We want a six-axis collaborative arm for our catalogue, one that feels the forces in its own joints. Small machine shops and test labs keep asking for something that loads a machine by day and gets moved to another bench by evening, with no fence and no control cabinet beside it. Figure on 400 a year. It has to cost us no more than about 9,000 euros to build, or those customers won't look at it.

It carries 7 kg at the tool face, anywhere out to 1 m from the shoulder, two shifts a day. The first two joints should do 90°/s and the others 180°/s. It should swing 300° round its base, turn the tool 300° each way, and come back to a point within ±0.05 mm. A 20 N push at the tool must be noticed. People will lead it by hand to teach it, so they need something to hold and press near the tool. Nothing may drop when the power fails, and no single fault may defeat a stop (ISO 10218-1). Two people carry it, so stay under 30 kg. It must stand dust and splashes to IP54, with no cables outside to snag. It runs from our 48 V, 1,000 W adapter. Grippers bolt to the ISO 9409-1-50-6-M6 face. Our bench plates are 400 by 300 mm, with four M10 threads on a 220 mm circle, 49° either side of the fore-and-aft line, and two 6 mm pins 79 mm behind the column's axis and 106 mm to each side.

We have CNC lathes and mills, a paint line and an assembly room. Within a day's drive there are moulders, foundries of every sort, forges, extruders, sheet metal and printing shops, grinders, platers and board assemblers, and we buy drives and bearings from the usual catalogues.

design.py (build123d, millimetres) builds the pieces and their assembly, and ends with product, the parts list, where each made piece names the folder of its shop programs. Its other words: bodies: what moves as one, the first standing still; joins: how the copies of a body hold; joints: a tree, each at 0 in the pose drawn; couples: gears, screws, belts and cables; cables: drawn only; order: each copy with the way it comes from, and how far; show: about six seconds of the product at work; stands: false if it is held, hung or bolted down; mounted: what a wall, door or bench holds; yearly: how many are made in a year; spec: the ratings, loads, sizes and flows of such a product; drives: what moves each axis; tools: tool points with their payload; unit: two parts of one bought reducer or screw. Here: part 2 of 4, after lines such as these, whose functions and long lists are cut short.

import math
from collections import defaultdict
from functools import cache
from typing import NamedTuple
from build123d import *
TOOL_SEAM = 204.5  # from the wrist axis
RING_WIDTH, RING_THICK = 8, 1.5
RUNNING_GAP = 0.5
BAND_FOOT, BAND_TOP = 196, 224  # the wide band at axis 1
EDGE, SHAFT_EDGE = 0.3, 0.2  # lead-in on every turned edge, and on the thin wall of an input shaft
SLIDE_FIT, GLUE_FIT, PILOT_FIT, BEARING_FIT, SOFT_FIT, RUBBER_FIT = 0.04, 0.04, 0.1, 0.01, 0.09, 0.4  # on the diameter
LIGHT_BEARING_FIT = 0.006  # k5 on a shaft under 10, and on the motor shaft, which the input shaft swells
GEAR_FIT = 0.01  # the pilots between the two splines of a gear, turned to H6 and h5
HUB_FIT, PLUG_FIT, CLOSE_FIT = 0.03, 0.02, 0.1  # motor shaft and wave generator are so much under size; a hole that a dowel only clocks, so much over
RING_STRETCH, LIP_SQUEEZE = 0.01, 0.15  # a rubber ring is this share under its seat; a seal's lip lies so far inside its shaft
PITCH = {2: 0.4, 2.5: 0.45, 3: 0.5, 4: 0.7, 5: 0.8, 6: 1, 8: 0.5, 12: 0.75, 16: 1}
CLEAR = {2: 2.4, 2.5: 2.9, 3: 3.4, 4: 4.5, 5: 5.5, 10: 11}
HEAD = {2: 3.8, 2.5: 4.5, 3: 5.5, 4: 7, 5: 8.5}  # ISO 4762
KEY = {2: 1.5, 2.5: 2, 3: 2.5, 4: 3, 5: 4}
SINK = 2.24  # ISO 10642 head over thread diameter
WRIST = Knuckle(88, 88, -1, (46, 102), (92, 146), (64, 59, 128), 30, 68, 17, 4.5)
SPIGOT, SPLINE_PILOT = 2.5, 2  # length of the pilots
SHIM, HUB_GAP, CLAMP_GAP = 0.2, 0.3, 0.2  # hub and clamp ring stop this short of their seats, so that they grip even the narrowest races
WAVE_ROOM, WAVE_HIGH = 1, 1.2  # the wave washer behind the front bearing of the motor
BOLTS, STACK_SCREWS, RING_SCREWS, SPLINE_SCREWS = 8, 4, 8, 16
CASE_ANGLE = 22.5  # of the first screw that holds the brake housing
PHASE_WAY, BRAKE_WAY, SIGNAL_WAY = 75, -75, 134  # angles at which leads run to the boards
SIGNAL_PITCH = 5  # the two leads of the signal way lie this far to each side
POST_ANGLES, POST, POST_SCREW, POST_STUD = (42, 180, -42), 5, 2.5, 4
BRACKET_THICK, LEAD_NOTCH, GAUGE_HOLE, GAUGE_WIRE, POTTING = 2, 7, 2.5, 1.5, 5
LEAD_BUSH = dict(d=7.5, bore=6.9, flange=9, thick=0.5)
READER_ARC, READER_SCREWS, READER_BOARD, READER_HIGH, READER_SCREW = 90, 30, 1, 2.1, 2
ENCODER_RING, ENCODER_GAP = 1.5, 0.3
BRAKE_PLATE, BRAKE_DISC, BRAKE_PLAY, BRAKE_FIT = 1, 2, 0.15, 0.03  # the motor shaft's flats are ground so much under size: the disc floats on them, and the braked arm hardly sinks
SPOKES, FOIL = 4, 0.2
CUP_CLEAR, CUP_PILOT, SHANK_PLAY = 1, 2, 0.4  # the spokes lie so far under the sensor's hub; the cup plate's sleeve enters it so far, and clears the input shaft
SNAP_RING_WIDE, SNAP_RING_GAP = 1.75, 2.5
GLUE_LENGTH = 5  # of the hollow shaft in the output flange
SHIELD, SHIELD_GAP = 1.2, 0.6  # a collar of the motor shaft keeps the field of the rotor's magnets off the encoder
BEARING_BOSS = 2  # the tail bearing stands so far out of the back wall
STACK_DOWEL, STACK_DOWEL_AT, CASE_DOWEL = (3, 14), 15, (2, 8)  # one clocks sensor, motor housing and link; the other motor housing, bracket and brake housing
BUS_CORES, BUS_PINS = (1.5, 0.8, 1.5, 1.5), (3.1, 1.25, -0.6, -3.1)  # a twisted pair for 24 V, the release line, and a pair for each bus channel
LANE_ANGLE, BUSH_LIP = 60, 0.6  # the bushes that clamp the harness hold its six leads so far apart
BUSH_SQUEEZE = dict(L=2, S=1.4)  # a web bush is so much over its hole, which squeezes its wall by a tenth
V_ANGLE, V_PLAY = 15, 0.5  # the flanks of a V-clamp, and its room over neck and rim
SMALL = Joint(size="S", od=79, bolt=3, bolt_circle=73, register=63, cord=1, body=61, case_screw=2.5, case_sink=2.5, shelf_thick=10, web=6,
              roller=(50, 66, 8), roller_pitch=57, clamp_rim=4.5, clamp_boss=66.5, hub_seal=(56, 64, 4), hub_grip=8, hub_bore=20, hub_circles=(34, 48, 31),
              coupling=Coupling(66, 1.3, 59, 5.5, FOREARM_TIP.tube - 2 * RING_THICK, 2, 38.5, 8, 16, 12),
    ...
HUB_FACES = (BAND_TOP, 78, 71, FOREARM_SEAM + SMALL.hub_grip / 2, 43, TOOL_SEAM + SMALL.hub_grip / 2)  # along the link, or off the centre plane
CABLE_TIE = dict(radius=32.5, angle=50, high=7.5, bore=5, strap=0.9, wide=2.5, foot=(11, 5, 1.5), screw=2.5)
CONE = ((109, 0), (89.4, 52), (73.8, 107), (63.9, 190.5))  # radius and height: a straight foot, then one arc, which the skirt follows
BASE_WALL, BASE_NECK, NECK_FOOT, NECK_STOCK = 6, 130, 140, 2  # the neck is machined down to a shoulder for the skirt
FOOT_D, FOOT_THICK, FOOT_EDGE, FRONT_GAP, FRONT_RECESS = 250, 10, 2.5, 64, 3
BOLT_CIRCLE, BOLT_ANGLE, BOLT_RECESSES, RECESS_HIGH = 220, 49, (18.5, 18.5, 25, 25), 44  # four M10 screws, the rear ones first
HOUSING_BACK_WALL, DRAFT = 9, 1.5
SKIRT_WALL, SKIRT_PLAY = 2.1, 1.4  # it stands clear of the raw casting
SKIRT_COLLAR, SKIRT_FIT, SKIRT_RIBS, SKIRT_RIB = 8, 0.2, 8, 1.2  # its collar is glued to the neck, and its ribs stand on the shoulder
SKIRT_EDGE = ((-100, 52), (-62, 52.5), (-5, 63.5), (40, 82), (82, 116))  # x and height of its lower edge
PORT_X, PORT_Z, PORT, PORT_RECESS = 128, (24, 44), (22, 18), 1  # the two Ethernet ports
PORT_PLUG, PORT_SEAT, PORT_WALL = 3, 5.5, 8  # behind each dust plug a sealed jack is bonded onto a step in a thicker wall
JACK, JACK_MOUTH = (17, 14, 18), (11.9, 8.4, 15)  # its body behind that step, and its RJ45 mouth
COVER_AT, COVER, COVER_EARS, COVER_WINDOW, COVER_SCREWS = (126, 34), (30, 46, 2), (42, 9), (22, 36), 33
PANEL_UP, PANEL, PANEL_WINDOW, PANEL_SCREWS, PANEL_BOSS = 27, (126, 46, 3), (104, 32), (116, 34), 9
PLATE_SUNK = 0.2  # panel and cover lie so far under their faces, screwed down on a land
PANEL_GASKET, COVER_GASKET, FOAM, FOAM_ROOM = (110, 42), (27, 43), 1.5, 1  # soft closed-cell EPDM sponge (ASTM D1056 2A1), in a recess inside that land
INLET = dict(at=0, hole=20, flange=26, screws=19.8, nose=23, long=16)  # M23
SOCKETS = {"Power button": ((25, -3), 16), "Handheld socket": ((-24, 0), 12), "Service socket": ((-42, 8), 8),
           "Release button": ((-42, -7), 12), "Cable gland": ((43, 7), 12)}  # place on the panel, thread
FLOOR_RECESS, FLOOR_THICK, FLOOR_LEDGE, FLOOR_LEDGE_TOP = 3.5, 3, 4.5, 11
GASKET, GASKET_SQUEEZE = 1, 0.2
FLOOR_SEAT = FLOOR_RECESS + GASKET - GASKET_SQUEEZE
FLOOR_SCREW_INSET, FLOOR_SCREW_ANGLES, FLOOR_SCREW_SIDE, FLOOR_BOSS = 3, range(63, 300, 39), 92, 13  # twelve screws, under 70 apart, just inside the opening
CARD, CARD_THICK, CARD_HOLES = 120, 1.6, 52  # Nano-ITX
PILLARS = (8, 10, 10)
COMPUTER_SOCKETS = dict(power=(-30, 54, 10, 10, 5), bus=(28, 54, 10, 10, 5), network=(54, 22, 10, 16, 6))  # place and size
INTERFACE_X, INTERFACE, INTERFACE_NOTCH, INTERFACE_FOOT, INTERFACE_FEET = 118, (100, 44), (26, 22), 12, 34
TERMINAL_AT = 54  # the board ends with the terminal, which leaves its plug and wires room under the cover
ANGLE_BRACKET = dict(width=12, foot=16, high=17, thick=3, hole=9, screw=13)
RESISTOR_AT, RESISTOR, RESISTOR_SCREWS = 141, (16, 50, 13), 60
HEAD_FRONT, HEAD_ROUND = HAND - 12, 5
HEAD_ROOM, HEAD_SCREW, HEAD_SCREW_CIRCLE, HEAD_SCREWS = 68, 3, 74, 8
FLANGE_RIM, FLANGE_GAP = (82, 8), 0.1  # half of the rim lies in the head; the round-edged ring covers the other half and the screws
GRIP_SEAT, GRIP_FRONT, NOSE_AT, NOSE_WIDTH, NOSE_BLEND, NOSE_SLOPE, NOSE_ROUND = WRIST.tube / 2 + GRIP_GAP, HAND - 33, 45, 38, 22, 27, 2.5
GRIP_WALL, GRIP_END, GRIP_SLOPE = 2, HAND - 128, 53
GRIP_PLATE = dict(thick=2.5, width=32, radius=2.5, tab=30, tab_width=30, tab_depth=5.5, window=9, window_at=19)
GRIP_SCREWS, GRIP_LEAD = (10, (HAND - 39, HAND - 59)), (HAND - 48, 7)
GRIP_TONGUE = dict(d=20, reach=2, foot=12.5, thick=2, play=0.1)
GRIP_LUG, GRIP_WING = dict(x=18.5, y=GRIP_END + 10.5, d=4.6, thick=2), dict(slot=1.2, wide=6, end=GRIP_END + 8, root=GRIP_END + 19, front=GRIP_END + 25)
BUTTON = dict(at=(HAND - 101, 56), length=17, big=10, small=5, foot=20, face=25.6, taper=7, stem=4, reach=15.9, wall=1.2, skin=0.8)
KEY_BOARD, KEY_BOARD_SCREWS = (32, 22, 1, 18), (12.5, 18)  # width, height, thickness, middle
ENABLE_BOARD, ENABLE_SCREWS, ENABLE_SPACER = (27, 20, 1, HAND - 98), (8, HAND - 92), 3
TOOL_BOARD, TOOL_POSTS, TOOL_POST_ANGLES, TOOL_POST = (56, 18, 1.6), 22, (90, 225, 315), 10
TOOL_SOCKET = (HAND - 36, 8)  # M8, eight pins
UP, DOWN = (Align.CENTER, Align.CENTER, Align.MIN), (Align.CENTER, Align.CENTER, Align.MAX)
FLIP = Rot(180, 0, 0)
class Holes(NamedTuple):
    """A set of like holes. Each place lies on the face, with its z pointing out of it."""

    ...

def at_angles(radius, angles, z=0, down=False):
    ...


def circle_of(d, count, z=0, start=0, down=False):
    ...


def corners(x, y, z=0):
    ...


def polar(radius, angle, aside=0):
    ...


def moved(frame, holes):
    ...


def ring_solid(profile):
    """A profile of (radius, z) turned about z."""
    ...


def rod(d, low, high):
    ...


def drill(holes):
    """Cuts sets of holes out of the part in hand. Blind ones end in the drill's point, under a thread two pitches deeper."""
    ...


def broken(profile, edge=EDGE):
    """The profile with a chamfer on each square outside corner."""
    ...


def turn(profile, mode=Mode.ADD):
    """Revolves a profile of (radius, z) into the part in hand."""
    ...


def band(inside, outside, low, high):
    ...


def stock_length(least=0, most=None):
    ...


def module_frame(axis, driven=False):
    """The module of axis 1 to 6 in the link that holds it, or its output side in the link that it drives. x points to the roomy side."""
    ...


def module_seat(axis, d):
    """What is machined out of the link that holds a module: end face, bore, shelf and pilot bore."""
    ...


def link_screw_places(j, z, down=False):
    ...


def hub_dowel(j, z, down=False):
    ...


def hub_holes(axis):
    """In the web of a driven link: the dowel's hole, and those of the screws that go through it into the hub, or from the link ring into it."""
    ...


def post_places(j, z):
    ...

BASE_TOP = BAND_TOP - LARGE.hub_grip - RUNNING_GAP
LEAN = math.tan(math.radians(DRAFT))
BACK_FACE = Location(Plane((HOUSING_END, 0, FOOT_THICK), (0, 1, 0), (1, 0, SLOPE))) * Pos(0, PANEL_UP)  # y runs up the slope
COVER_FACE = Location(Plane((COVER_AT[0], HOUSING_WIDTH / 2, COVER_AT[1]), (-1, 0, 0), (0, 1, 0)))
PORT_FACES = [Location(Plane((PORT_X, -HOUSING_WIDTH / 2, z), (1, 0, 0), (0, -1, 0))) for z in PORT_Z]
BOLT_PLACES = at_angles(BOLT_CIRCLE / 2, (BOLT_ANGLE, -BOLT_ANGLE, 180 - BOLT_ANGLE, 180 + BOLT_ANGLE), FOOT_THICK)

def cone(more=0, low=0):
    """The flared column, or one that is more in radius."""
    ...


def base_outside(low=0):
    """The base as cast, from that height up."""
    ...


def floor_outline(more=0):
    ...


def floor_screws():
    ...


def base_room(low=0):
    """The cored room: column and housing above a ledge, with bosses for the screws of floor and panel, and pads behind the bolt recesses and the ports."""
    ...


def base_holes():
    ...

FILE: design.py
def base_pockets():
    """Face, size, corner radius and depth of each pocket and window in the rear housing."""
    panel, cover, around = PANEL[2] + PLATE_SUNK, COVER[2] + PLATE_SUNK, lambda size: (size[0] + 0.6, size[1] + 0.6)
    return dict(
        back=[(BACK_FACE, around(PANEL), 4, panel), (BACK_FACE, around(PANEL_GASKET), 4, panel + FOAM_ROOM), (BACK_FACE, PANEL_WINDOW, 4, HOUSING_BACK_WALL + 1)],
        cover=[*((COVER_FACE, around(size), 3, cover) for size in (COVER, COVER_EARS)), (COVER_FACE, around(COVER_GASKET), 3, cover + FOAM_ROOM), (COVER_FACE, COVER_WINDOW, 3, BASE_WALL + 1)],
        ports=[(face, size, 2, deep) for face in PORT_FACES for size, deep in ((PORT, PORT_SEAT), ((JACK[0] + 0.4, JACK[1] + 0.4), PORT_WALL + 1))])


def make_base():
    with BuildPart() as base:
        add(base_outside())
        add(base_room(), mode=Mode.SUBTRACT)
        add(module_frame(1) * ring_solid(module_seat(1, BASE_NECK)), mode=Mode.SUBTRACT)
        turn(band(BASE_NECK, BASE_NECK + 20, NECK_FOOT, BAND_FOOT), Mode.SUBTRACT)  # seat of the skirt and the trim ring
        turn(band(BASE_NECK - 1, BASE_NECK + 10, BAND_FOOT, BASE_TOP), Mode.SUBTRACT)  # the band turns round this
        extrude(floor_outline(FLOOR_LEDGE + 0.3), FLOOR_SEAT, mode=Mode.SUBTRACT)
        add([p * rod(d, 0, RECESS_HIGH) for p, d in zip(BOLT_PLACES, BOLT_RECESSES)], mode=Mode.SUBTRACT)
        for face, size, corner, deep in sum(base_pockets().values(), []):
            with BuildSketch(Plane(face).offset(-deep)):
                RectangleRounded(*size, corner)
            extrude(amount=deep + 5, mode=Mode.SUBTRACT)
        drill(sum(base_holes().values(), []))
    return base.part


def under_skirt(low=0, reach=FOOT_D / 2):
    """All that lies below the skirt's lower edge, which sweeps up toward the rear housing."""
    with BuildPart() as below:
        with BuildSketch(Plane.XZ):
            with BuildLine():
                Spline(*SKIRT_EDGE)
                Polyline(SKIRT_EDGE[-1], (reach, SKIRT_EDGE[-1][1]), (reach, low), (-reach, low), (-reach, SKIRT_EDGE[0][1]), SKIRT_EDGE[0])
            make_face()
        extrude(amount=reach, both=True)
    return below.part


def skirt_room():
    """The room inside the skirt, less its collar and its ribs."""
    bore, top, lean = (BASE_NECK + SKIRT_FIT) / 2, CONE[-1][1], math.tan(math.radians(0.6))
    with BuildPart() as room:
        add(cone(SKIRT_PLAY, 20))
        turn([(bore, top), (bore + SKIRT_COLLAR * lean, top - SKIRT_COLLAR), (bore + 5, top - SKIRT_COLLAR), (bore + 5, top)], Mode.SUBTRACT)
        with BuildSketch(Plane.XY.offset(top - SKIRT_COLLAR)):
            with PolarLocations(bore + 0.2, SKIRT_RIBS, 180 / SKIRT_RIBS):
                Rectangle(8, SKIRT_RIB + 2 * lean * (top - SKIRT_COLLAR - NECK_FOOT), align=(Align.MIN, Align.CENTER))
        extrude(amount=NECK_FOOT - top + SKIRT_COLLAR, taper=0.6, mode=Mode.SUBTRACT)
    return room.part


def make_skirt():
    with BuildPart() as skirt:
        add(cone(SKIRT_PLAY + SKIRT_WALL, 1))
        add(under_skirt(), mode=Mode.SUBTRACT)
        add(skirt_room(), mode=Mode.SUBTRACT)
    return skirt.part


# ======== Pieces of a joint module, made in three sizes
def bolt_places(j, z, down=False):
    """The screws that hold the module in its link: two of every three holes of its bolt circle."""
    count = BOLTS + STACK_SCREWS
    return at_angles(j.bolt_circle / 2, [360 * n / count for n in range(count) if n % 3], z, down)


def bolt_holes(j, top, foot):
    return Holes("Stack and module screws", circle_of(j.bolt_circle, BOLTS + STACK_SCREWS, top), CLEAR[j.bolt], top - foot)


def case_places(j, z, down=True):
    return circle_of(2 * j.case_circle, STACK_SCREWS, z, CASE_ANGLE, down)


def stack_dowel(j, z, down=False):
    return at_angles(j.bolt_circle / 2, [STACK_DOWEL_AT], z, down)


def case_dowel(j, z, down=True):
    return at_angles(j.case_circle, [0], z, down)


def gauge_way(j, z, depth, down=True):
    return Holes("Way of the gauge lead", at_angles(j.case_circle, [j.gauge_angle], z, down), GAUGE_HOLE, depth)


def lead_ways(j):
    return at_angles((j.motor[0] - LEAD_BUSH["d"]) / 2 - 0.2, (PHASE_WAY, BRAKE_WAY), j.back, down=True)


def reader_places(j, way, z, down=True):
    return at_angles(j.reader_circle, (way - READER_SCREWS, way + READER_SCREWS), z, down)


def brake_places(j, z, down=False):
    return circle_of(2 * j.brake_circle, 3, z, SIGNAL_WAY, down)


def hub_screw_seat(j):
    return j.hub_top - 2 * j.bolt - 1


def flank(j, d):
    """The thickness of a V-clamp's flange at that diameter."""
    return j.coupling.rim + (j.coupling.flange - d) / 2 * math.tan(math.radians(V_ANGLE))


def output_hub(j, coupled=False):
    """A link is screwed to its face; or, coupled, it has the flange of a V-clamp, and room for the link's dowel."""
    r, bore, pilot, c = j.hub_seal[0] / 2 - SLIDE_FIT / 2, j.hub_bore / 2, j.roller[0] / 2 - SLIDE_FIT / 2, j.coupling
    foot = j.hub_top - j.hub_grip
    flange = [(r, foot), (c.neck / 2, foot), (c.neck / 2, j.split - flank(j, c.neck)), (c.flange / 2, j.split - c.rim), (c.flange / 2, j.split), (r, j.split)] if coupled else []
    profile = [(bore, HUB_GAP - SPIGOT), (pilot, HUB_GAP - SPIGOT), (pilot, 0), (r, 0), *flange, (r, j.hub_top), (bore + 2, j.hub_top), (bore, j.hub_top - 2)]
    holes = [Holes("Hub screws", circle_of(j.hub_circles[0], RING_SCREWS, j.hub_top, 180 / RING_SCREWS), CLEAR[j.bolt], j.hub_top + SPIGOT, head=(HEAD[j.bolt] + 0.5, j.hub_top - hub_screw_seat(j))),
             Holes("Dowel", hub_dowel(j, j.hub_top), j.bolt + CLOSE_FIT * coupled, j.bolt + 1, "drilled" if coupled else "reamed", False)]
    return broken(profile), holes if coupled else [*holes, Holes("Link screws", link_screw_places(j, j.hub_top), j.bolt, 2 * j.bolt + 2, "tapped", False)]


def link_ring(j):
    """Its socket centres it on the hub, and its floor stays clear of that, so that the flanges bear."""
    c, socket, bore, floor = j.coupling, j.hub_seal[0] / 2, j.hub_bore / 2, j.hub_top + SHIM
    neck, top = c.neck - SLIDE_FIT, j.hub_top + c.floor
    profile = [(socket, j.split), (c.flange / 2, j.split), (c.flange / 2, j.split + c.rim), (neck / 2, j.split + flank(j, neck)), (neck / 2, top), (bore, top), (bore, floor), (socket, floor)]
    return broken(profile), [Holes("Link screws", link_screw_places(j, floor, down=True), CLEAR[j.bolt], top - floor, head=(HEAD[j.bolt] + 0.5, j.bolt)),
                             Holes("Dowel", hub_dowel(j, floor, down=True), j.bolt, top - floor, "reamed")]


def clamp_blank(j):
    c, half = j.coupling, (j.hub_grip - RUNNING_GAP) / 2
    return broken(band(c.neck + 2 * V_PLAY, c.outside, j.split - half, j.split + half))


def clamp_groove(j):
    """The V, from its mouth to its root and back."""
    mouth, root = j.coupling.neck, j.coupling.flange + 2 * V_PLAY
    return [(d / 2, j.split + side * flank(j, d)) for d, side in ((mouth, -1), (root, -1), (root, 1), (mouth, 1))]


def clamp_notch(j):
    """The seat of a screw's head, open to the rim."""
    c = j.coupling
    with BuildSketch(Plane((c.screw_at, c.screw_seat, j.split), (1, 0, 0), (0, 1, 0))) as notch:
        SlotCenterPoint((c.outside / 8, 0), (0, 0), HEAD[j.bolt] + 0.5)
    return notch.sketch.face()


def clamp_holes(j):
    """Each half has the head of one screw and the thread of the other."""
    c = j.coupling
    return [Holes("Clamp screw", [Pos(c.screw_at, c.screw_seat, j.split) * Rot(-90, 0, 0)], CLEAR[j.bolt], c.screw_seat - c.gap / 2),
            Holes("Clamp thread", [Pos(-c.screw_at, c.gap / 2, j.split) * Rot(90, 0, 0)], j.bolt, c.screw - c.screw_seat - c.gap / 2 + 2, "tapped", False)]


def clamp_ring(j):
    seal, lip, race, top = j.hub_seal[1] / 2, j.roller_pitch / 2 + 1.5, (j.roller[1] + SLIDE_FIT) / 2, 1 + j.hub_seal[2]
    profile = [(lip, 0), (race, 0), (race, CLAMP_GAP - SPIGOT), (j.od / 2, CLAMP_GAP - SPIGOT), (j.od / 2, j.clamp_top), (j.clamp_boss / 2, j.clamp_top), (j.clamp_boss / 2, top), (seal, top), (seal, 1), (lip, 1)]
    return broken(profile), [bolt_holes(j, j.clamp_top, -SPIGOT)]


def output_housing(j):
    seat, lip, bore, gland = j.roller[1] / 2, max(j.roller_pitch / 2 + 2, j.spline[0] / 2 + 0.5), j.register / 2, j.rim_top + 0.8 * j.cord
    profile = [(seat, -SPIGOT), (seat, j.race), (lip, j.race), (lip, j.race - 4), (bore, j.race - 4), (bore, gland), (bore + 1.35 * j.cord, gland),
               (bore + 1.35 * j.cord, j.rim_top), (j.od / 2, j.rim_top), (j.od / 2, -SPIGOT)]
    return broken(profile), [bolt_holes(j, -SPIGOT, j.rim_top)]


def output_flange(j):
    tube, seal, ball, boss, relief = (j.tail_ball[0] + GLUE_FIT) / 2, j.nose_seal[1] / 2, (j.ball[1] + 2 * BEARING_FIT) / 2, (j.hub_bore - 1) / 2, j.race - 0.5
    profile = [(tube, j.flange_top), (tube, j.flange_top - GLUE_LENGTH), (seal, j.flange_top - GLUE_LENGTH), (seal, j.seal_seat), (ball, j.seal_seat), (ball, j.gear_room), (j.spline[4] / 2, j.gear_room),
               (j.spline[4] / 2, j.spline_top), (j.spline[0] / 2, j.spline_top), (j.spline[0] / 2, relief), (j.roller_pitch / 2 - 1.5, relief), (j.roller_pitch / 2 - 1.5, j.race),
               (j.roller[0] / 2, j.race), (j.roller[0] / 2, -SPIGOT), (boss, -SPIGOT), (boss, j.flange_top)]
    return broken(profile), [Holes("Hub screws", circle_of(j.hub_circles[0], RING_SCREWS, j.gear_room, 180 / RING_SCREWS, down=True), j.bolt, -SPIGOT - j.gear_room, "tapped"),
                             Holes("Spline screws", circle_of(j.spline[2], SPLINE_SCREWS, j.spline_top, down=True), j.spline_screw, j.disc, "tapped")]


def cup_screw_places(j, z):
    return circle_of(j.boss[3], j.cup_screws[1], z)


def torque_sensor(j):
    bore, ring, pilot, foot = j.boss[0] / 2, j.register / 2 - SPIGOT, j.register / 2 - GEAR_FIT / 2, j.rim_foot - j.spigots[1]
    profile = [(bore, j.sensor_hub), (bore, j.rim_foot), (pilot - 1.2, j.rim_foot), (pilot - 1.2, foot), (pilot, foot), (pilot, j.rim_foot), (j.od / 2, j.rim_foot),
               (j.od / 2, j.rim_top), (pilot, j.rim_top), (pilot, j.sensor_top), (ring, j.sensor_top), (ring, j.sensor_hub)]
    return broken(profile), [bolt_holes(j, j.rim_top, j.rim_foot), Holes("Flexspline screws", cup_screw_places(j, j.sensor_hub), j.cup_screws[0], j.sensor_hub - j.rim_foot, "tapped"),
                             Holes("Stack dowel", stack_dowel(j, j.rim_top), STACK_DOWEL[0] + CLOSE_FIT, j.sensor_rim)]


def cup_room(j):
    """The ring that is milled out round the sensor's hub, so that the cup's diaphragm flexes freely."""
    return band(j.boss[1], j.register - 2 * SPIGOT, j.sensor_hub - CUP_CLEAR, j.sensor_hub)


def sensor_windows(j):
    """Four windows leave the spokes that twist under torque."""
    with BuildSketch() as windows:
        Circle(j.register / 2 - 3)
        Circle(j.spoke_root, mode=Mode.SUBTRACT)
        for n in range(SPOKES // 2):
            Rectangle(j.od, j.spoke, j.gauge_angle + 360 * n / SPOKES, mode=Mode.SUBTRACT)
        fillet(windows.vertices(), 3.2)
    return windows.sketch


def winding_room(j):
    """The ring that is milled out round the bearing's boss for the front end winding."""
    return band(j.ball[1] + 6, j.motor[0] - 2.4, j.journal_foot - 1, j.stack_top + j.winding + 0.7)


def motor_housing(j):
    bore, gland, seal, ball, stator = j.register / 2, j.rim_foot - 0.8 * j.cord, j.shaft_seal[1] / 2, (j.ball[1] + GLUE_FIT) / 2, (j.motor[0] + GLUE_FIT) / 2
    pilot, lip = (j.body + 1 - PILOT_FIT) / 2, j.journal_foot - 1
    profile = [(j.od / 2, j.rim_foot), (bore + 1.35 * j.cord, j.rim_foot), (bore + 1.35 * j.cord, gland), (bore, gland), (bore, j.gauge_room), (seal, j.gauge_room),
               (seal, j.journal_top + 0.5), (ball, j.journal_top + 0.5), (ball, j.journal_foot), (ball - 1.2, j.journal_foot), (ball - 1.2, lip), (j.motor[0] / 2 - 1.2, lip),
               (j.motor[0] / 2 - 1.2, j.stack_top), (stator, j.stack_top), (stator, j.motor_end), (j.body / 2, j.motor_end), (j.body / 2, j.shelf - 5), (pilot, j.shelf - 5),
               (pilot, j.shelf), (j.od / 2, j.shelf)]
    return broken(profile), [Holes("Module screws", bolt_places(j, j.rim_foot), CLEAR[j.bolt], j.motor_flange),
                             Holes("Stack screws", circle_of(j.bolt_circle, STACK_SCREWS, j.rim_foot), j.bolt, j.motor_flange, "tapped"),
                             Holes("Stack dowel", stack_dowel(j, j.rim_foot), STACK_DOWEL[0], j.motor_flange, "reamed"),
                             Holes("Brake housing screws", case_places(j, j.motor_end), j.case_screw, 9, "tapped", False),
                             Holes("Case dowel", case_dowel(j, j.motor_end), CASE_DOWEL[0], CASE_DOWEL[1] / 2, "reamed", False),
                             *(gauge_way(j, z, (j.gauge_room - j.motor_end) / 2 + 0.5, z == j.motor_end) for z in (j.motor_end, j.gauge_room))]


def encoder_bracket(j):
    pilot, bore = (j.motor[0] - 0.05) / 2, j.ball[0] / 2 + 3
    profile = [(bore, j.motor_end), (bore, j.brake_room), (pilot - 1.2, j.brake_room), (pilot - 1.2, j.brake_room - SPIGOT), (pilot, j.brake_room - SPIGOT), (pilot, j.brake_room),
               (j.body / 2, j.brake_room), (j.body / 2, j.motor_end), (pilot, j.motor_end), (pilot, j.motor_end + SPIGOT), (pilot - 1.2, j.motor_end + SPIGOT), (pilot - 1.2, j.motor_end)]
    return broken(profile), [Holes("Brake housing screws", case_places(j, j.brake_room), CLEAR[j.case_screw], BRACKET_THICK), gauge_way(j, j.brake_room, BRACKET_THICK),
                             Holes("Case dowel", case_dowel(j, j.brake_room), CASE_DOWEL[0] + CLOSE_FIT, BRACKET_THICK),
                             Holes("Reader screws", reader_places(j, BRAKE_WAY, j.brake_room), READER_SCREW, BRACKET_THICK, "tapped")]


def bracket_slots(j):
    """Ways for the phase leads and for the motor encoder's lead."""
    outer = j.motor[0] / 2 - 1.4
    with BuildSketch() as slots:
        for way, inner in ((PHASE_WAY, outer - 7), (BRAKE_WAY, j.reader_circle - 3)):
            with PolarLocations((inner + outer - 0.2) / 2, 1, way):
                RectangleRounded(outer - 0.2 - inner, LEAD_NOTCH + 1, 1.7)
    return slots.sketch


def brake_housing(j):
    ball, bore, seat = (j.tail_ball[1] - BEARING_FIT) / 2, j.motor[0] / 2, j.back - BEARING_BOSS + j.tail_ball[2]
    profile = [(bore, j.brake_room), (bore, j.brake_foot), (ball - 1.2, j.brake_foot), (ball - 1.2, seat), (ball, seat), (ball, j.back - BEARING_BOSS), (ball + 2, j.back - BEARING_BOSS), (ball + 2, j.back),
               (j.body / 2, j.back), (j.body / 2, j.brake_room)]
    return broken(profile), [Holes("Brake housing screws", case_places(j, j.back), CLEAR[j.case_screw], j.brake_room - j.back), gauge_way(j, j.back, j.brake_room - j.back),
                             Holes("Case dowel", case_dowel(j, j.back), CASE_DOWEL[0] + CLOSE_FIT, j.brake_room - j.back),
                             Holes("Lead ways", lead_ways(j), LEAD_BUSH["d"], j.back_wall),
                             Holes("Brake screws", brake_places(j, j.back, down=True), j.brake_screw, j.back_wall, "tapped"),
                             Holes("Reader screws", reader_places(j, SIGNAL_WAY, j.back), READER_SCREW, j.back_wall, "tapped"),
                             Holes("Board posts", post_places(j, j.back), POST_SCREW, j.back_wall, "tapped")]


def case_notches(j):
    """Seats for the heads of the brake housing's screws, open to the rim."""
    with BuildSketch(Plane.XY.offset(j.back)) as notches:
        with PolarLocations(j.case_circle + 2, STACK_SCREWS, CASE_ANGLE):
            SlotCenterToCenter(4, HEAD[j.case_screw] + 0.3)
    return notches.sketch


def input_shaft(j):
    """Its nose runs in the front seal, its journal carries wave generator and front bearing, and its shank passes the cup's boss into the motor shaft."""
    (bore, shank, collar), r, nose, seat = (d / 2 for d in j.shank), (j.ball[0] + BEARING_FIT) / 2, j.nose_seal[0] / 2, j.spline_foot + 1
    top, shoulder = j.seal_seat + j.nose_seal[2] - 0.6, j.gear_room + j.ball[2]
    profile = [(bore, top), (bore, j.shank_foot), (shank, j.shank_foot), (shank, seat - 3), (collar, seat - 3), (collar, seat), (r, seat), (r, shoulder), (nose, shoulder), (nose, top)]
    return broken(profile, SHAFT_EDGE), []


def brake_drive(j):
    """Diameter of the motor shaft's tail, its width over the two flats that drive the brake, and where they start and end."""
    return j.ball[0] + 4, j.brake_flats - BRAKE_FIT, j.brake_room, j.brake_top - BRAKE_PLATE - BRAKE_DISC - 1


def motor_shaft(j):
    """Its journal carries the rear bearing and runs in the rear seal. The step in its bore stops the input shaft."""
    bore, socket, seat, collar = j.shank[0] / 2, j.press_bore / 2, (j.motor[3] - GLUE_FIT) / 2, j.motor_end + READER_HIGH + ENCODER_GAP + ENCODER_RING
    (tail, _, _, end), shield, r, top = brake_drive(j), j.motor[2] / 2 - 0.6, (j.ball[0] + LIGHT_BEARING_FIT) / 2, j.gauge_room + 1
    profile = [(socket, top), (socket, j.shank_foot), (bore, j.shank_foot), (bore, end), ((tail - GLUE_FIT) / 2, end), ((tail - GLUE_FIT) / 2, collar), (shield, collar), (shield, j.stack_foot - SHIELD_GAP),
               (seat + 1, j.stack_foot - SHIELD_GAP), (seat + 1, j.stack_foot), (seat, j.stack_foot), (seat, j.stack_top + 0.3), (r + 1.1, j.stack_top + 0.3), (r + 1.1, j.journal_foot),
               (r, j.journal_foot), (r, top)]
    return broken(profile), []


def snap_groove(j):
    return band(j.snap_ring[0], j.ball[0] + 1, j.journal_top, j.journal_top + j.snap_ring[1] + 0.1)


def hollow_shaft(j):
    r, bore, top = (j.tail_ball[0] + (LIGHT_BEARING_FIT if j is SMALL else BEARING_FIT)) / 2, j.tube_bore[0] / 2, j.flange_top + SPIGOT
    return broken([(bore, top), (bore, j.tail), (r, j.tail), (r, j.flange_top), (r + 1.5, j.flange_top), (r + 1.5, top)], min(EDGE, 0.3 * (r - bore))), []


def cup_plate(j):
    """A washer as wide as the cup's boss. Its sleeve centres the bore of that boss on the sensor."""
    bore, pilot, r, foot = (j.shank[1] + SHANK_PLAY) / 2, (j.boss[0] - GEAR_FIT) / 2, j.boss[1] / 2, j.sensor_hub - CUP_PILOT
    profile = [(bore, j.plate_top), (bore, foot), (pilot, foot), (pilot, j.boss_top), (r, j.boss_top), (r, j.plate_top)]
    return broken(profile, 0.15), [Holes("Flexspline screws", cup_screw_places(j, j.plate_top), j.cup_screws[2], j.cup_plate)]


def turned(profile, holes):
    with BuildPart() as piece:
        turn(profile)
        if holes:
            drill(holes)
    return piece.part


@cache
def make_output_hub(j):
    return turned(*output_hub(j))


@cache
def make_coupling_hub(j):
    return turned(*output_hub(j, coupled=True))


@cache
def make_link_ring(j):
    return turned(*link_ring(j))


@cache
def make_clamp_half(j):
    notch = clamp_notch(j)
    with BuildPart() as half:
        turn(clamp_blank(j))
        turn(clamp_groove(j), Mode.SUBTRACT)
        split(bisect_by=Plane.ZX.offset(j.coupling.gap / 2))
        extrude(notch, j.coupling.outside / 2, (0, 1, 0), mode=Mode.SUBTRACT)
        drill(clamp_holes(j))
    return half.part


@cache
def make_clamp_ring(j):
    return turned(*clamp_ring(j))


@cache
def make_output_housing(j):
    return turned(*output_housing(j))


@cache
def make_output_flange(j):
    return turned(*output_flange(j))


@cache
def make_torque_sensor(j):
    with BuildPart() as sensor:
        add(turned(*torque_sensor(j)))
        turn(cup_room(j), Mode.SUBTRACT)
        extrude(Pos(0, 0, j.rim_foot) * sensor_windows(j), j.sensor_hub - j.rim_foot, (0, 0, 1), mode=Mode.SUBTRACT)
    return sensor.part


@cache
def make_motor_housing(j):
    with BuildPart() as housing:
        add(turned(*motor_housing(j)))
        turn(winding_room(j), Mode.SUBTRACT)
    return housing.part


@cache
def make_encoder_bracket(j):
    with BuildPart() as bracket:
        add(turned(*encoder_bracket(j)))
        extrude(Pos(0, 0, j.brake_room) * bracket_slots(j), BRACKET_THICK, (0, 0, 1), mode=Mode.SUBTRACT)
    return bracket.part


@cache
def make_brake_housing(j):
    with BuildPart() as housing:
        add(turned(*brake_housing(j)))
        if j.case_sink:
            extrude(case_notches(j), j.case_sink, (0, 0, 1), mode=Mode.SUBTRACT)
    return housing.part


@cache
def make_input_shaft(j):
    return turned(*input_shaft(j))


@cache
def make_motor_shaft(j):
    tail, flats, start, end = brake_drive(j)
    with BuildPart() as shaft:
        add(turned(*motor_shaft(j)))
        turn(snap_groove(j), Mode.SUBTRACT)
        with Locations((0, (flats + tail) / 2, start), (0, -(flats + tail) / 2, start)):
            Box(tail, tail, start - end, align=DOWN, mode=Mode.SUBTRACT)
    return shaft.part


@cache
def make_hollow_shaft(j):
    return turned(*hollow_shaft(j))


@cache
def make_cable_liner(j):
    with BuildPart() as liner:
        turn(band(j.tube_bore[1], j.tube_bore[0] + SOFT_FIT, j.tail, j.flange_top + SPIGOT))
    return liner.part


@cache
def make_cup_plate(j):
    return turned(*cup_plate(j))


def disc_board(discs, signal_notch):
    with BuildPart() as board:
        with BuildSketch():
            Circle(discs.d / 2)
            Circle(discs.bore / 2, mode=Mode.SUBTRACT)
            notches = [(PHASE_WAY, discs.notch, LEAD_NOTCH + 1), (BRAKE_WAY, discs.notch, LEAD_NOTCH)] + [(SIGNAL_WAY, discs.signal_notch, 3 * SIGNAL_PITCH)] * signal_notch
            for way, radius, wide in notches:
                with PolarLocations(radius + 10, 1, -way):
                    RectangleRounded(20, wide, 1.5, mode=Mode.SUBTRACT)
            with Locations(*at_angles(discs.posts, POST_ANGLES)):
                Circle(1.35, mode=Mode.SUBTRACT)
        extrude(amount=discs.thick)
    return board.part


@cache
def make_sensor_board(discs):
    return disc_board(discs, True)


@cache
def make_drive_board(discs):
    return disc_board(discs, False)


# ======== Bought parts of a joint module
@cache
def make_roller_outer(j):
    pitch, wide = j.roller_pitch / 2 + 0.25, j.roller[2]
    with BuildPart() as ring:
        turn(broken([(pitch, -wide), (j.roller[1] / 2, -wide), (j.roller[1] / 2, 0), (pitch, 0), (pitch, -0.22 * wide), (pitch + 0.28 * wide, -wide / 2), (pitch, -0.78 * wide)], 0.5))
    return ring.part


@cache
def make_roller_inner(j):
    """The row of crossed rollers is drawn as a ridge on this ring."""
    pitch, wide = j.roller_pitch / 2 - 0.25, j.roller[2]
    with BuildPart() as ring:
        turn(broken([(j.roller[0] / 2, -wide), (pitch, -wide), (pitch, -0.78 * wide), (pitch + 0.3, -0.78 * wide), (pitch + 0.3 + 0.28 * wide, -wide / 2),
                     (pitch + 0.3, -0.22 * wide), (pitch, -0.22 * wide), (pitch, 0), (j.roller[0] / 2, 0)], 0.5))
    return ring.part


@cache
def make_ball_outer(size):
    bore, outside, wide = size
    with BuildPart() as ring:
        split, ball = (2 * bore + outside) / 6 + 0.1, (outside - bore) / 6
        turn(broken([(split, 0.4), (outside / 2 - ball, 0.4), (outside / 2 - ball, 0), (outside / 2, 0), (outside / 2, wide), (outside / 2 - ball, wide), (outside / 2 - ball, wide - 0.4), (split, wide - 0.4),
                     (split, 0.7 * wide), (split + 0.7 * ball, wide / 2), (split, 0.3 * wide)]))
    return ring.part

@cache
def make_ball_inner(size):
    """The row of balls is drawn as a ridge on this ring."""
    bore, outside, wide = size
    with BuildPart() as ring:
        split, ball = (2 * bore + outside) / 6, (outside - bore) / 6
        turn(broken([(bore / 2, 0), (split, 0), (split, 0.3 * wide), (split + 0.05, 0.3 * wide), (split + 0.05 + 0.7 * ball, wide / 2), (split + 0.05, 0.7 * wide),
                     (split, 0.7 * wide), (split, wide), (bore / 2, wide)]))
    return ring.part


@cache
def make_lip_seal(size):
    r, outside, wide = size[0] / 2, size[1] / 2, size[2]
    with BuildPart() as seal:
        turn([(outside - EDGE, 0), (outside, EDGE), (outside, wide - EDGE), (outside - EDGE, wide), (r + 0.5, wide), (r + 0.5, 0.45 * wide), (r - LIP_SQUEEZE, 0.3 * wide), (r + 0.4, 0.6), (r + 1.2, 0.6),
              (r + 1.2, wide - 0.9), (outside - 0.9, wide - 0.9), (outside - 0.9, 0)])
    return seal.part


@cache
def make_o_ring(bore, cord):
    with BuildPart() as ring:
        Torus((bore + cord) / 2, cord / 2)
    return ring.part


@cache
def make_wave_washer(size, thick):
    """Three waves, which bear on a bearing's outer ring."""
    outside, rise = size[1] / 2 - 0.2, (WAVE_HIGH - thick) / 2
    inside = outside - (size[1] - size[0]) / 5
    wave = lambda r, z: Edge.make_spline([Vector(r, 0, z + rise * (1 - math.cos(math.radians(3 * a)))).rotate(Axis.Z, a) for a in range(0, 360, 15)], periodic=True)
    rims = [wave(inside, 0), wave(outside, 0), wave(outside, thick), wave(inside, thick)]
    with BuildPart() as washer:
        add(Solid(Shell([Face.make_surface_from_curves(a, b) for a, b in zip(rims, rims[1:] + rims[:1])])))
    return washer.part


@cache
def make_snap_ring(j):
    groove, thick = j.snap_ring
    with BuildPart() as ring:
        turn(band(groove, groove + 2 * SNAP_RING_WIDE, 0, thick))
        Box(groove, SNAP_RING_GAP, thick, align=(Align.MIN, Align.CENTER, Align.MIN), mode=Mode.SUBTRACT)
    return ring.part


@cache
def make_lead_bush(j):
    b = LEAD_BUSH
    with BuildPart() as bush:
        turn(band(b["bore"], b["d"] + SOFT_FIT, -j.back_wall, 0))
        turn(band(b["bore"], b["flange"], 0, b["thick"]))
    return bush.part


@cache
def make_lead_sleeve(j):
    """It lines the way of the gauge lead. The potting that closes the way above it against grease is not drawn"""
    with BuildPart() as sleeve:
        turn(band(GAUGE_WIRE + PILOT_FIT, GAUGE_HOLE - PILOT_FIT, j.back, j.gauge_room - POTTING))
    return sleeve.part


def lanes(j, side=1):
    """Diameter and place of plus, return and the cores of the bus in a bush, for the harness that feeds this size of joint."""
    return [(d, polar(j.lane, (side if n < 2 else 1) * LANE_ANGLE * (n - 0.5))) for n, d in enumerate((j.power_wire, j.power_wire, *BUS_CORES))]


def harness_bush(profile, fed):
    with BuildPart() as bush:
        turn(profile)
        for d, at in lanes(fed):
            with Locations(at):
                Cylinder(d / 2, 30, mode=Mode.SUBTRACT)
    return bush.part


@cache
def make_board_bush(discs, fed):
    """A slit grommet in the bore of a sensor board. It squeezes the harness, so that no twist reaches the plugs."""
    r, lip, t = (discs.bore + RUBBER_FIT) / 2, discs.bore / 2 + BUSH_LIP, discs.thick
    return harness_bush([(0, BUSH_LIP), (lip, BUSH_LIP), (lip, 0), (r, 0), (r, -t), (lip, -t), (r, -t - BUSH_LIP), (0, -t - BUSH_LIP)], fed)


@cache
def make_web_bush(j):
    """Its fellow in the cable way of the driven link."""
    over = BUSH_SQUEEZE[j.size]
    return harness_bush(broken(band(0, j.hub_bore + over, 0, j.web - 1), 0.6 * over), j)


@cache
def make_cable_tie():
    """A tie with a foot that is screwed down. Its loop lies about y."""
    t, (long, wide, thick) = CABLE_TIE, CABLE_TIE["foot"]
    with BuildPart() as tie:
        with BuildSketch():
            SlotOverall(long, wide, rotation=90)
            with Locations((0, (long - wide) / 2)):
                Circle(CLEAR[t["screw"]] / 2, mode=Mode.SUBTRACT)
        extrude(amount=thick)
        with BuildSketch(Plane.XZ.offset(0.5)):
            Rectangle(t["bore"], t["high"], align=(Align.CENTER, Align.MIN))
            with Locations((0, t["high"])):
                Circle(t["bore"] / 2 + t["strap"])
                Circle(t["bore"] / 2, mode=Mode.SUBTRACT)
        extrude(amount=t["wide"])
    return tie.part


@cache
def make_circular_spline(j):
    """The fine teeth of the gear set are drawn as smooth faces"""
    outside, wide, circle, pitch, pilot = j.spline
    profile = [(pitch / 2 + 0.05, j.spline_foot), (outside / 2, j.spline_foot), (outside / 2, j.spline_top), ((pilot - GEAR_FIT) / 2, j.spline_top),
               ((pilot - GEAR_FIT) / 2, j.spline_top + SPLINE_PILOT), (pitch / 2 + 0.05, j.spline_top + SPLINE_PILOT)]
    return turned(broken(profile), [Holes("Screws", circle_of(circle, SPLINE_SCREWS, j.spline_top), CLEAR[j.spline_screw], wide)])


@cache
def make_flexspline(j):
    r, boss, floor, top = j.spline[3] / 2 - 0.1, j.boss[1] / 2, j.boss_foot + 0.4, j.spline_top + SPLINE_PILOT
    profile = [(j.boss[0] / 2, j.boss_foot), (boss, j.boss_foot), (boss, floor), (r - 1.5, floor), (r - 0.2, floor + 1.3), (r - 0.2, j.spline_foot - 0.5), (r, j.spline_foot), (r, top),
               (r - 0.7, top), (r - 0.7, floor + 1.5), (r - 1.7, floor + 0.5), (boss, floor + 0.5), (boss, j.boss_top), (j.boss[0] / 2, j.boss_top)]
    return turned(broken(profile), [Holes("Screws", cup_screw_places(j, j.boss_top), j.cup_screws[2], j.boss[2])])


@cache
def make_wave_generator(j):
    """The plug's ellipse, a few tenths, is drawn round"""
    r, bore, top, foot, track, ball = j.spline[3] / 2 - 0.9, (j.ball[0] - PLUG_FIT) / 2, j.spline_top + 1, j.spline_foot + 1, 0.41 * j.spline[3], 0.035 * j.spline[3]
    with BuildPart() as plug:
        turn(broken([(bore, foot), (r, foot), (r, top), (track + ball, top), (track + ball, top - 2), (track - ball, top - 2), (track - ball, top), (bore + 1, top), (bore + 1, j.gear_room), (bore, j.gear_room)]))
        with Locations((0, 0, top - 2)):
            with PolarLocations(track, 23):
                Cone(0.9 * ball, 0.4 * ball, 1.2, align=UP)
    return plug.part


@cache
def make_friction_shim(j):
    with BuildPart() as shim:
        turn(band(j.boss[0] + 0.2, j.boss[1], 0, SHIM))
        drill([Holes("Screws", cup_screw_places(j, SHIM), j.cup_screws[2], SHIM)])
    return shim.part


@cache
def make_gauge_foil(j):
    """A flexible print with two shear gauges on each spoke, wired as two full bridges. Its lead leaves from a tab over the way through the motor housing."""
    root, end = j.spoke_root - 1, j.register / 2 - 5
    with BuildPart() as foil:
        with BuildSketch(Plane.XY.offset(j.rim_foot)):
            with PolarLocations((root + end) / 2, SPOKES, j.gauge_angle):
                Rectangle(end - root, j.spoke - 2)
            with PolarLocations(j.case_circle - 2, 1, j.gauge_angle):
                SlotCenterToCenter(4, 2)
            Circle(j.spoke_root - 0.3)
            Circle(j.spoke_root - 3, mode=Mode.SUBTRACT)
        extrude(amount=-FOIL)
    return foil.part


@cache
def make_stator(j):
    outside, stack, bore, _ = j.motor
    with BuildPart() as stator:
        turn(broken(band(bore, outside, j.stack_foot, j.stack_top)))
        with Locations((0, 0, j.stack_foot)):
            with PolarLocations(bore / 2, 18):
                Box(2.4, 1.2, stack, align=UP, mode=Mode.SUBTRACT)  # slot mouths
    return stator.part


@cache
def make_end_winding(j):
    with BuildPart() as winding:
        turn(broken(band(j.motor[2] + 2.8, j.motor[0] - 3.2, 0, j.winding), 0.8))
        with Locations((0, 0, j.winding)):
            with PolarLocations((j.motor[0] + j.motor[2]) / 4, 18, 5):
                Box(j.motor[0] / 4, 0.8, j.winding, mode=Mode.SUBTRACT)  # between the coils
    return winding.part


@cache
def make_rotor(j):
    _, stack, gap, bore = j.motor
    with BuildPart() as rotor:
        turn(broken(band(bore, gap - 1.2, j.stack_foot, j.stack_top)))
        with Locations((0, 0, j.stack_foot)):
            with PolarLocations(gap / 2 - 0.6, 20):
                Box(4, 0.5, stack, align=UP, mode=Mode.SUBTRACT)  # between the magnets
    return rotor.part


def brake_screw_length(j):
    return stock_length(most=j.brake[1] - j.brake_screw + j.back_wall - 0.5)


def brake_screw_seat(j):
    return j.back + 0.3 + brake_screw_length(j)


@cache
def make_brake_body(j):
    r, bore, slot = j.brake[0] / 2, brake_drive(j)[0] / 2 + 1, j.brake_circle - HEAD[j.brake_screw] / 2 - 0.8
    top, foot = j.brake_top - BRAKE_PLATE + BRAKE_PLAY, j.brake_top - BRAKE_PLATE - BRAKE_DISC - BRAKE_PLAY
    profile = [(bore, j.brake_foot), (r, j.brake_foot), (r, j.brake_top), (bore, j.brake_top), (bore, top), (slot, top), (slot, foot), (bore, foot)]
    return turned(broken(profile), [Holes("Screws", brake_places(j, j.brake_top), CLEAR[j.brake_screw], j.brake[1], head=(HEAD[j.brake_screw] + 0.4, j.brake_top - brake_screw_seat(j)))])


@cache
def make_brake_disc(j):
    tail = brake_drive(j)[0]
    with BuildPart() as disc:
        with BuildSketch(Plane.XY.offset(j.brake_top - BRAKE_PLATE)):
            Circle(tail / 2)
            Rectangle(tail, j.brake_flats, mode=Mode.INTERSECT)
        hole = extrude(amount=-BRAKE_DISC, mode=Mode.PRIVATE)
        turn(band(0, 2 * j.brake_circle - HEAD[j.brake_screw] - 2.2, j.brake_top - BRAKE_PLATE - BRAKE_DISC, j.brake_top - BRAKE_PLATE))
        add(hole, mode=Mode.SUBTRACT)
    return disc.part


@cache
def make_encoder_ring(j, bore, hub=False):
    """The hub of the output's ring stops on the inner ring of the tail bearing, which sets the gap to the read head."""
    with BuildPart() as ring:
        turn(broken(band(bore, 2 * j.reader_circle - 4.6, 0, ENCODER_RING)))
        if hub:
            turn(band(bore, bore + 1.8, ENCODER_RING - EDGE, j.back - BEARING_BOSS - j.tail))
    return ring.part


@cache
def make_encoder_reader(j):
    """An arc of board with the sensing chip on it, about +x; it stands on z = 0."""
    inner, outer = j.reader_circle - 4.9, j.reader_circle + 2.2
    with BuildPart() as reader:
        with BuildSketch(Plane.XZ.rotated((0, 0, -READER_ARC / 2))):
            with Locations((inner, 0)):
                Rectangle(outer - inner, READER_BOARD, align=Align.MIN)
        revolve(axis=Axis.Z, revolution_arc=READER_ARC)
        with Locations((inner + 0.2, 0, READER_BOARD)):
            Box(4, 7, READER_HIGH - READER_BOARD, align=(Align.MIN, Align.CENTER, Align.MIN))
        drill([Holes("Screws", reader_places(j, 0, READER_BOARD, down=False), CLEAR[READER_SCREW], READER_BOARD)])
    return reader.part


# ======== Standard parts
@cache
def make_screw(d, length):
    """ISO 4762."""
    with BuildPart() as screw:
        r, tip, edge = d / 2, 0.12 * d, 0.1 * d
        turn([(0, -length), (r - tip, -length), (r, tip - length), (r, 0), (HEAD[d] / 2, 0), (HEAD[d] / 2, d - edge), (HEAD[d] / 2 - edge, d), (0, d)])
        with BuildSketch(Plane.XY.offset(d)):
            RegularPolygon(KEY[d] / 2, 6, major_radius=False)
        extrude(amount=-0.55 * d, mode=Mode.SUBTRACT)
    return screw.part


@cache
def make_sunk_screw(d, length):
    """ISO 10642."""
    with BuildPart() as screw:
        r, tip = d / 2, 0.1 * d
        turn([(0, -length), (r - tip, -length), (r, tip - length), (r, r - SINK * r), (SINK * r, 0), (0, 0)])
        with BuildSketch():
            RegularPolygon(KEY[d] * 0.4, 6, major_radius=False)
        extrude(amount=-0.45 * d, mode=Mode.SUBTRACT)
    return screw.part


@cache
def make_dowel(d, length=0):
    """ISO 2338, two diameters long unless stated."""
    with BuildPart() as dowel:
        turn(broken(band(0, d, 0, length or 2 * d), min(EDGE, 0.1 * d)))
    return dowel.part


def thread(male, d, start, end, pitch=None):
    return {"male": male, "d": d, "pitch": pitch or PITCH[d], "from": [0, 0, start], "to": [0, 0, end]}


def post_threads(d, high, stud):
    return [thread(True, d, 0, -stud), thread(False, d, high, high - min(high - 1, 6))]


@cache
def make_post(d, high, stud):
    """A male-female hexagon standoff."""
    with BuildPart() as post:
        with BuildSketch():
            RegularPolygon({2.5: 4.5, 3: 5.5}[d] / 2, 6, major_radius=False)
        extrude(amount=high)
        Cylinder(d / 2, stud, align=DOWN)
        with Locations((0, 0, high)):
            Cylinder(d / 2, min(high - 1, 6), align=DOWN, mode=Mode.SUBTRACT)
    return post.part


@cache
def make_header(length, wide, high, feet=None):
    """The body of a stacking header between two boards. Its pins, and the socket that lets the boards part, are not drawn"""
    with BuildPart() as header:
        Box(length, wide, high, align=UP)
        if feet:
            with Locations((0, 0, high)):
                Box(feet[0], wide - 1, feet[1], align=DOWN)
    return header.part


# ======== Plates and boards of the foot
CARD_LEVELS = [FLOOR_RECESS + sum(PILLARS[: n + 1]) + n * CARD_THICK for n in range(3)]  # undersides of computer, safety board and power board
PILLAR_PLACES = corners(CARD_HOLES, CARD_HOLES)
BRACKET_PLACES = [Pos(INTERFACE_X, s * INTERFACE_FEET, FLOOR_RECESS) for s in (-1, 1)]
INTERFACE_FACE = Location(Plane((INTERFACE_X, 0, INTERFACE_FOOT + INTERFACE[1] / 2), (0, 1, 0), (1, 0, 0)))
EARTH_AT = (100, 0)


def plate(outline, thick, holes=()):
    with BuildPart() as flat:
        extrude(outline, thick)
        if holes:
            drill(holes)
    return flat.part


def floor_holes():
    """In the floor plate, which lies from z = 0 up. What is screwed into them goes in with thread sealant."""
    under = lambda places: [Pos(p.position.X, p.position.Y) * FLIP for p in places]
    return [Holes("Floor screws", under(Pos(*p) for p in floor_screws()), CLEAR[4], FLOOR_THICK, sink=SINK * 4),
            Holes("Bracket screws", under(p * Pos(-ANGLE_BRACKET["hole"], 0) for p in BRACKET_PLACES), CLEAR[3], FLOOR_THICK, sink=SINK * 3),
            Holes("Pillars, resistor and earth", under([*PILLAR_PLACES, Pos(*EARTH_AT), *(Pos(RESISTOR_AT, s * RESISTOR_SCREWS / 2) for s in (-1, 1))]), 3, FLOOR_THICK, "tapped")]


def make_floor_plate():
    return plate(floor_outline(FLOOR_LEDGE), FLOOR_THICK, floor_holes())


def panel_outline():
    with BuildSketch() as outline:
        RectangleRounded(*PANEL[:2], 4)
        for at, d in [((INLET["at"], 0), INLET["hole"]), *SOCKETS.values()]:
            with Locations(at):
                Circle(d / 2 + 0.1, mode=Mode.SUBTRACT)
    return outline.sketch


def panel_holes():
    return [Holes("Panel screws", corners(PANEL_SCREWS[0] / 2, PANEL_SCREWS[1] / 2, PANEL[2]), CLEAR[3], PANEL[2], sink=SINK * 3),
            Holes("Inlet screws", [Pos(INLET["at"], 0) * p for p in corners(INLET["screws"] / 2, INLET["screws"] / 2, PANEL[2])], 2.5, PANEL[2], "tapped")]


def make_rear_panel():
    return plate(panel_outline(), PANEL[2], panel_holes())


def cover_outline():
    with BuildSketch() as outline:
        RectangleRounded(*COVER[:2], 3)
        RectangleRounded(*COVER_EARS, 4)
    return outline.sketch


def cover_holes():
    return [Holes("Cover screws", [Pos(s * COVER_SCREWS / 2, 0, COVER[2]) for s in (-1, 1)], CLEAR[3], COVER[2], sink=SINK * 3)]


def make_terminal_cover():
    return plate(cover_outline(), COVER[2], cover_holes())


def gasket(size, corner, window):
    with BuildPart() as flat:
        with BuildSketch():
            RectangleRounded(*size, corner)
            RectangleRounded(*window, corner, mode=Mode.SUBTRACT)
        extrude(amount=FOAM)
    return flat.part


def make_panel_gasket():
    return gasket(PANEL_GASKET, 4, PANEL_WINDOW)


def make_cover_gasket():
    return gasket(COVER_GASKET, 3, COVER_WINDOW)


def make_floor_gasket():
    with BuildPart() as flat:
        with BuildSketch():
            add(floor_outline(FLOOR_LEDGE))
            add(floor_outline(), mode=Mode.SUBTRACT)
            with Locations(*floor_screws()):
                Circle(FLOOR_BOSS / 2)
                Circle(CLEAR[4] / 2, mode=Mode.SUBTRACT)
        extrude(amount=GASKET)
    return flat.part


def bracket_holes():
    b = ANGLE_BRACKET
    return [Holes("Floor screw", [Pos(-b["hole"], 0) * FLIP], 3, b["thick"], "tapped"), Holes("Board screw", [Pos(0, 0, b["screw"]) * Rot(0, 90, 0)], 3, b["thick"], "tapped")]


@cache
def make_board_bracket():
    b = ANGLE_BRACKET
    t = b["thick"]
    with BuildPart() as bracket:
        with BuildSketch(Plane.XZ) as side:
            Polygon((-b["foot"], 0), (0, 0), (0, b["high"]), (-t, b["high"]), (-t, t), (-b["foot"], t), align=None)
            fillet(side.vertices().sort_by_distance((0, 0))[0], 2 * t)
            fillet(side.vertices().sort_by_distance((-t, t))[0], t)
        extrude(amount=b["width"] / 2, both=True)
        drill(bracket_holes())
    return bracket.part


def card():
    with BuildPart() as board:
        with BuildSketch():
            RectangleRounded(CARD, CARD, 4)
            with Locations(*PILLAR_PLACES):
                Circle(1.6, mode=Mode.SUBTRACT)
        extrude(amount=CARD_THICK)
    return board.part


def make_safety_board():
    return card()


def make_power_board():
    return card()


INTERFACE_HOLES = [Pos(s * INTERFACE_FEET, FLOOR_RECESS + ANGLE_BRACKET["screw"] - INTERFACE_FOOT - INTERFACE[1] / 2) for s in (-1, 1)]
INTERFACE_PEGS = [((TERMINAL_AT - 4.65, s * 11.35), 3) for s in (-1, 1)]  # of the terminal, a Micro-Fit of 2 x 10


def make_interface_board():
    with BuildPart() as board:
        with BuildSketch():
            with Locations((TERMINAL_AT - INTERFACE[0] / 2, 0)):
                RectangleRounded(*INTERFACE, 2)
            with Locations((0, INTERFACE[1] / 2)):
                RectangleRounded(INTERFACE_NOTCH[0], 2 * INTERFACE_NOTCH[1], 2, mode=Mode.SUBTRACT)  # the supply leads pass here
            with Locations(*INTERFACE_HOLES):
                Circle(1.6, mode=Mode.SUBTRACT)
            for at, d in INTERFACE_PEGS:
                with Locations(at):
                    Circle(d / 2, mode=Mode.SUBTRACT)
        extrude(amount=CARD_THICK)
    return board.part


# ======== Bought parts of the foot
def make_computer():
    """A Nano-ITX board with its processor's heat spreader underneath, on the floor plate."""
    with BuildPart() as computer:
        add(card())
        Box(60, 60, PILLARS[0], align=DOWN)
        for x, y, *size in ((-18, 22, 68, 30, 5), (-24, -22, 42, 22, 3), (20, -18, 16, 16, 2), *COMPUTER_SOCKETS.values()):
            with Locations((x, y, CARD_THICK)):
                Box(*size, align=UP)  # memory, disk, controller and sockets
    return computer.part


def make_brake_resistor():
    wide, long, high = RESISTOR
    with BuildPart() as resistor:
        Box(wide, long, high, align=UP)
        with Locations((0, 0, high)):
            with GridLocations(3.5, 0, 4, 1):
                Box(1.5, long, 3, mode=Mode.SUBTRACT)
        Box(wide - 6, RESISTOR_SCREWS + 8, 2, align=UP)
        drill([Holes("Screws", [Pos(0, s * RESISTOR_SCREWS / 2, 2) for s in (-1, 1)], CLEAR[3], 2)])
    return resistor.part


def make_power_inlet():
    with BuildPart() as inlet:
        with BuildSketch():
            RectangleRounded(INLET["flange"], INLET["flange"], 3)
        extrude(amount=2.5)
        turn([(0, -14), (INLET["hole"] / 2 - 0.1, -14), (INLET["hole"] / 2 - 0.1, 1), (INLET["nose"] / 2, 1), (INLET["nose"] / 2, INLET["long"]), (9.5, INLET["long"]), (9.5, 4), (0, 4)])
        with Locations((0, 0, 4)):
            with PolarLocations(5, 6):
                Cylinder(1, 8, align=UP)
        drill([Holes("Screws", corners(INLET["screws"] / 2, INLET["screws"] / 2, 2.5), CLEAR[2.5], 2.5)])
    return inlet.part


SOCKET_LENGTH, GLAND_THREAD = 14, 8  # behind the collar
GLAND_PITCH, GLAND_NUT, PANEL_NUT = 1.5, 2.8, 2.5  # the gland's entry thread is that of EN 60423; thickness of its locknut, and of the sockets' nuts


@cache
def make_panel_socket(d, button=False):
    """A round socket or button with a threaded body under its collar."""
    with BuildPart() as socket:
        face = [(d / 2 - 2, 2), (d / 2 - 2, 2.8), (0, 2.8)] if button else [(d / 2, 2), (d / 2, 7), (d / 2 - 1.2, 7), (d / 2 - 1.2, 3), (0, 3)]
        turn([(0, -SOCKET_LENGTH), (d / 2, -SOCKET_LENGTH), (d / 2, 0), (d / 2 + 1.5, 0), (d / 2 + 1.5, 1.5), (d / 2 + 1, 2), *face])
    return socket.part


def make_cable_gland():
    """For the cable of a cell's guards, inputs and outputs. It comes shut by its blanking plug."""
    d, thread = SOCKETS["Cable gland"][1], GLAND_THREAD
    with BuildPart() as gland:
        turn([(0, -thread), (d / 2, -thread), (d / 2, 12), (d / 2 - 1, 17), (3.2, 17), (3.2, 19), (0, 19)])
        for foot, high in ((0, 3), (6, 7)):
            with BuildSketch(Plane.XY.offset(foot)):
                RegularPolygon(d / 2 + 1, 6, major_radius=False)
            extrude(amount=high)
    return gland.part


@cache
def make_panel_nut(d, thick=PANEL_NUT):
    with BuildPart() as nut:
        with BuildSketch():
            RegularPolygon(d / 2 + 1.5, 6, major_radius=False)
            Circle(d / 2, mode=Mode.SUBTRACT)
        extrude(amount=thick)
    return nut.part


@cache
def make_port_plug():
    with BuildPart() as plug:
        with BuildSketch():
            RectangleRounded(PORT[0] + RUBBER_FIT, PORT[1] + RUBBER_FIT, 2 + RUBBER_FIT / 2)
        extrude(amount=-PORT_PLUG)
        with Locations((PORT[0] / 2 - 2.5, 0)):
            Box(1.5, 8, 2, mode=Mode.SUBTRACT)  # for a fingernail
    return plug.part


@cache
def make_network_jack():
    """It is potted behind its contacts, so the foot stays shut while a cable is plugged in. The back of its flange lies on z = 0."""
    flange = PORT_SEAT - PORT_RECESS - PORT_PLUG
    with BuildPart() as jack:
        with BuildSketch():
            RectangleRounded(PORT[0] - 0.2, PORT[1] - 0.2, 2)
        extrude(amount=flange)
        with BuildSketch():
            RectangleRounded(*JACK[:2], 2)
        extrude(amount=-JACK[2])
        with Locations((0, 1, flange)):
            Box(*JACK_MOUTH, align=DOWN, mode=Mode.SUBTRACT)
            with Locations((0, -JACK_MOUTH[1] / 2)):
                Box(4.1, 4, JACK_MOUTH[2], align=DOWN, mode=Mode.SUBTRACT)  # for the plug's latch
    return jack.part


def make_earth_lug():
    with BuildPart() as lug:
        with BuildSketch():
            Circle(3.5)
            with Locations((0, -6)):
                Rectangle(4, 10)
            Circle(1.6, mode=Mode.SUBTRACT)
        extrude(amount=0.8)
        with Locations((0, -8.5)):
            Box(4, 5, 4, align=UP)
    return lug.part


# ======== Tool head and grip
HEAD_BACK, HEAD_FLOOR = TOOL_SEAM - RING_WIDTH / 2, HUB_FACES[5] + SMALL.web
FLANGE_BACK, FLANGE_RIM_TOP = HEAD_FRONT - FLANGE_RIM[1] / 2, HEAD_FRONT + FLANGE_RIM[1] / 2
HEAD_SCREW_SEAT, HEAD_WALL = FLANGE_RIM_TOP - HEAD_SCREW - 0.5, GRIP_SEAT - HEAD_ROOM / 2
GRIP_SIDE = Location(Plane((0, -GRIP_SEAT, 0), (1, 0, 0), (0, -1, 0)))  # z out of the grip's seat, y along the wrist
KEY_FACE = GRIP_SIDE * Pos(0, GRIP_END) * Rot(GRIP_SLOPE, 0, 0)  # y up the slope
NOSE_FACE = GRIP_SIDE * Pos(0, HEAD_FRONT, WRIST.tube / 2 - GRIP_SEAT) * Rot(NOSE_SLOPE - 90, 0, 0)
TOOL_SOCKET_FACE = Location(Plane((0, WRIST.tube / 2 - 1, TOOL_SOCKET[0]), (1, 0, 0), (0, 1, 0)))
BUTTON_PLACES = [GRIP_SIDE * Pos(0, BUTTON["at"][0], BUTTON["at"][1] - GRIP_SEAT) * Rot(0, 90 * s, 0) for s in (-1, 1)]
GRIP_SCREW_PLACES = [Pos(s * GRIP_SCREWS[0], y) for s in (-1, 1) for y in GRIP_SCREWS[1]]
GRIP_LUG_PLACES = [Pos(s * GRIP_LUG["x"], GRIP_LUG["y"]) for s in (-1, 1)]
GRIP_MOUTH = Plane((0, GRIP_FRONT, 0), z_dir=(0, 1, LEAN / 2))  # the saddle's open front, with its draft
TONGUE_PLACE = Pos(0, GRIP_FRONT + GRIP_TONGUE["reach"] - GRIP_TONGUE["d"] / 2, GRIP_TONGUE["foot"])  # the middle of its arc, on the grip's seat
ENABLE_PLACES = [Pos(s * ENABLE_SCREWS[0], ENABLE_SCREWS[1]) for s in (-1, 1)]
KEY_SCREW_PLACES = [Pos(s * KEY_BOARD_SCREWS[0], KEY_BOARD_SCREWS[1], -GRIP_PLATE["tab_depth"]) for s in (-1, 1)]


def head_outline():
    """The round head with the nose that carries the grip."""
    with BuildSketch() as outline:
        Circle(WRIST.tube / 2)
        with Locations((0, -NOSE_AT)):
            Circle(NOSE_WIDTH / 2)
        fillet([v for v in outline.vertices() if abs(math.hypot(v.X, v.Y) - WRIST.tube / 2) < 0.01 and v.Y < -1], NOSE_BLEND)
    return outline.sketch


def flange_screws(z):
    return circle_of(HEAD_SCREW_CIRCLE, HEAD_SCREWS, z, 180 / HEAD_SCREWS)


def head_holes():
    return dict(
        back=[*moved(module_frame(6, driven=True), hub_holes(6)),
              Holes("Board posts", at_angles(TOOL_POSTS, TOOL_POST_ANGLES, HUB_FACES[5], down=True), POST_SCREW, SMALL.web, "tapped")],
        front=[Holes("Flange screws", flange_screws(FLANGE_BACK), HEAD_SCREW, 9, "tapped", False),
               Holes("Flange dowel", [Pos(HEAD_SCREW_CIRCLE / 2, 0, FLANGE_BACK)], HEAD_SCREW, HEAD_SCREW + 1, "reamed", False)],
        grip=[Holes("Grip plate screws", [GRIP_SIDE * p for p in GRIP_SCREW_PLACES], 3, 7, "tapped", False), Holes("Grip lead", [GRIP_SIDE * Pos(0, GRIP_LEAD[0])], GRIP_LEAD[1], HEAD_WALL + 2)],
        socket=[Holes("Tool socket", [TOOL_SOCKET_FACE * Pos(0, 0, 1)], TOOL_SOCKET[1], HEAD_WALL + 1, "tapped", head=(12, 1))])
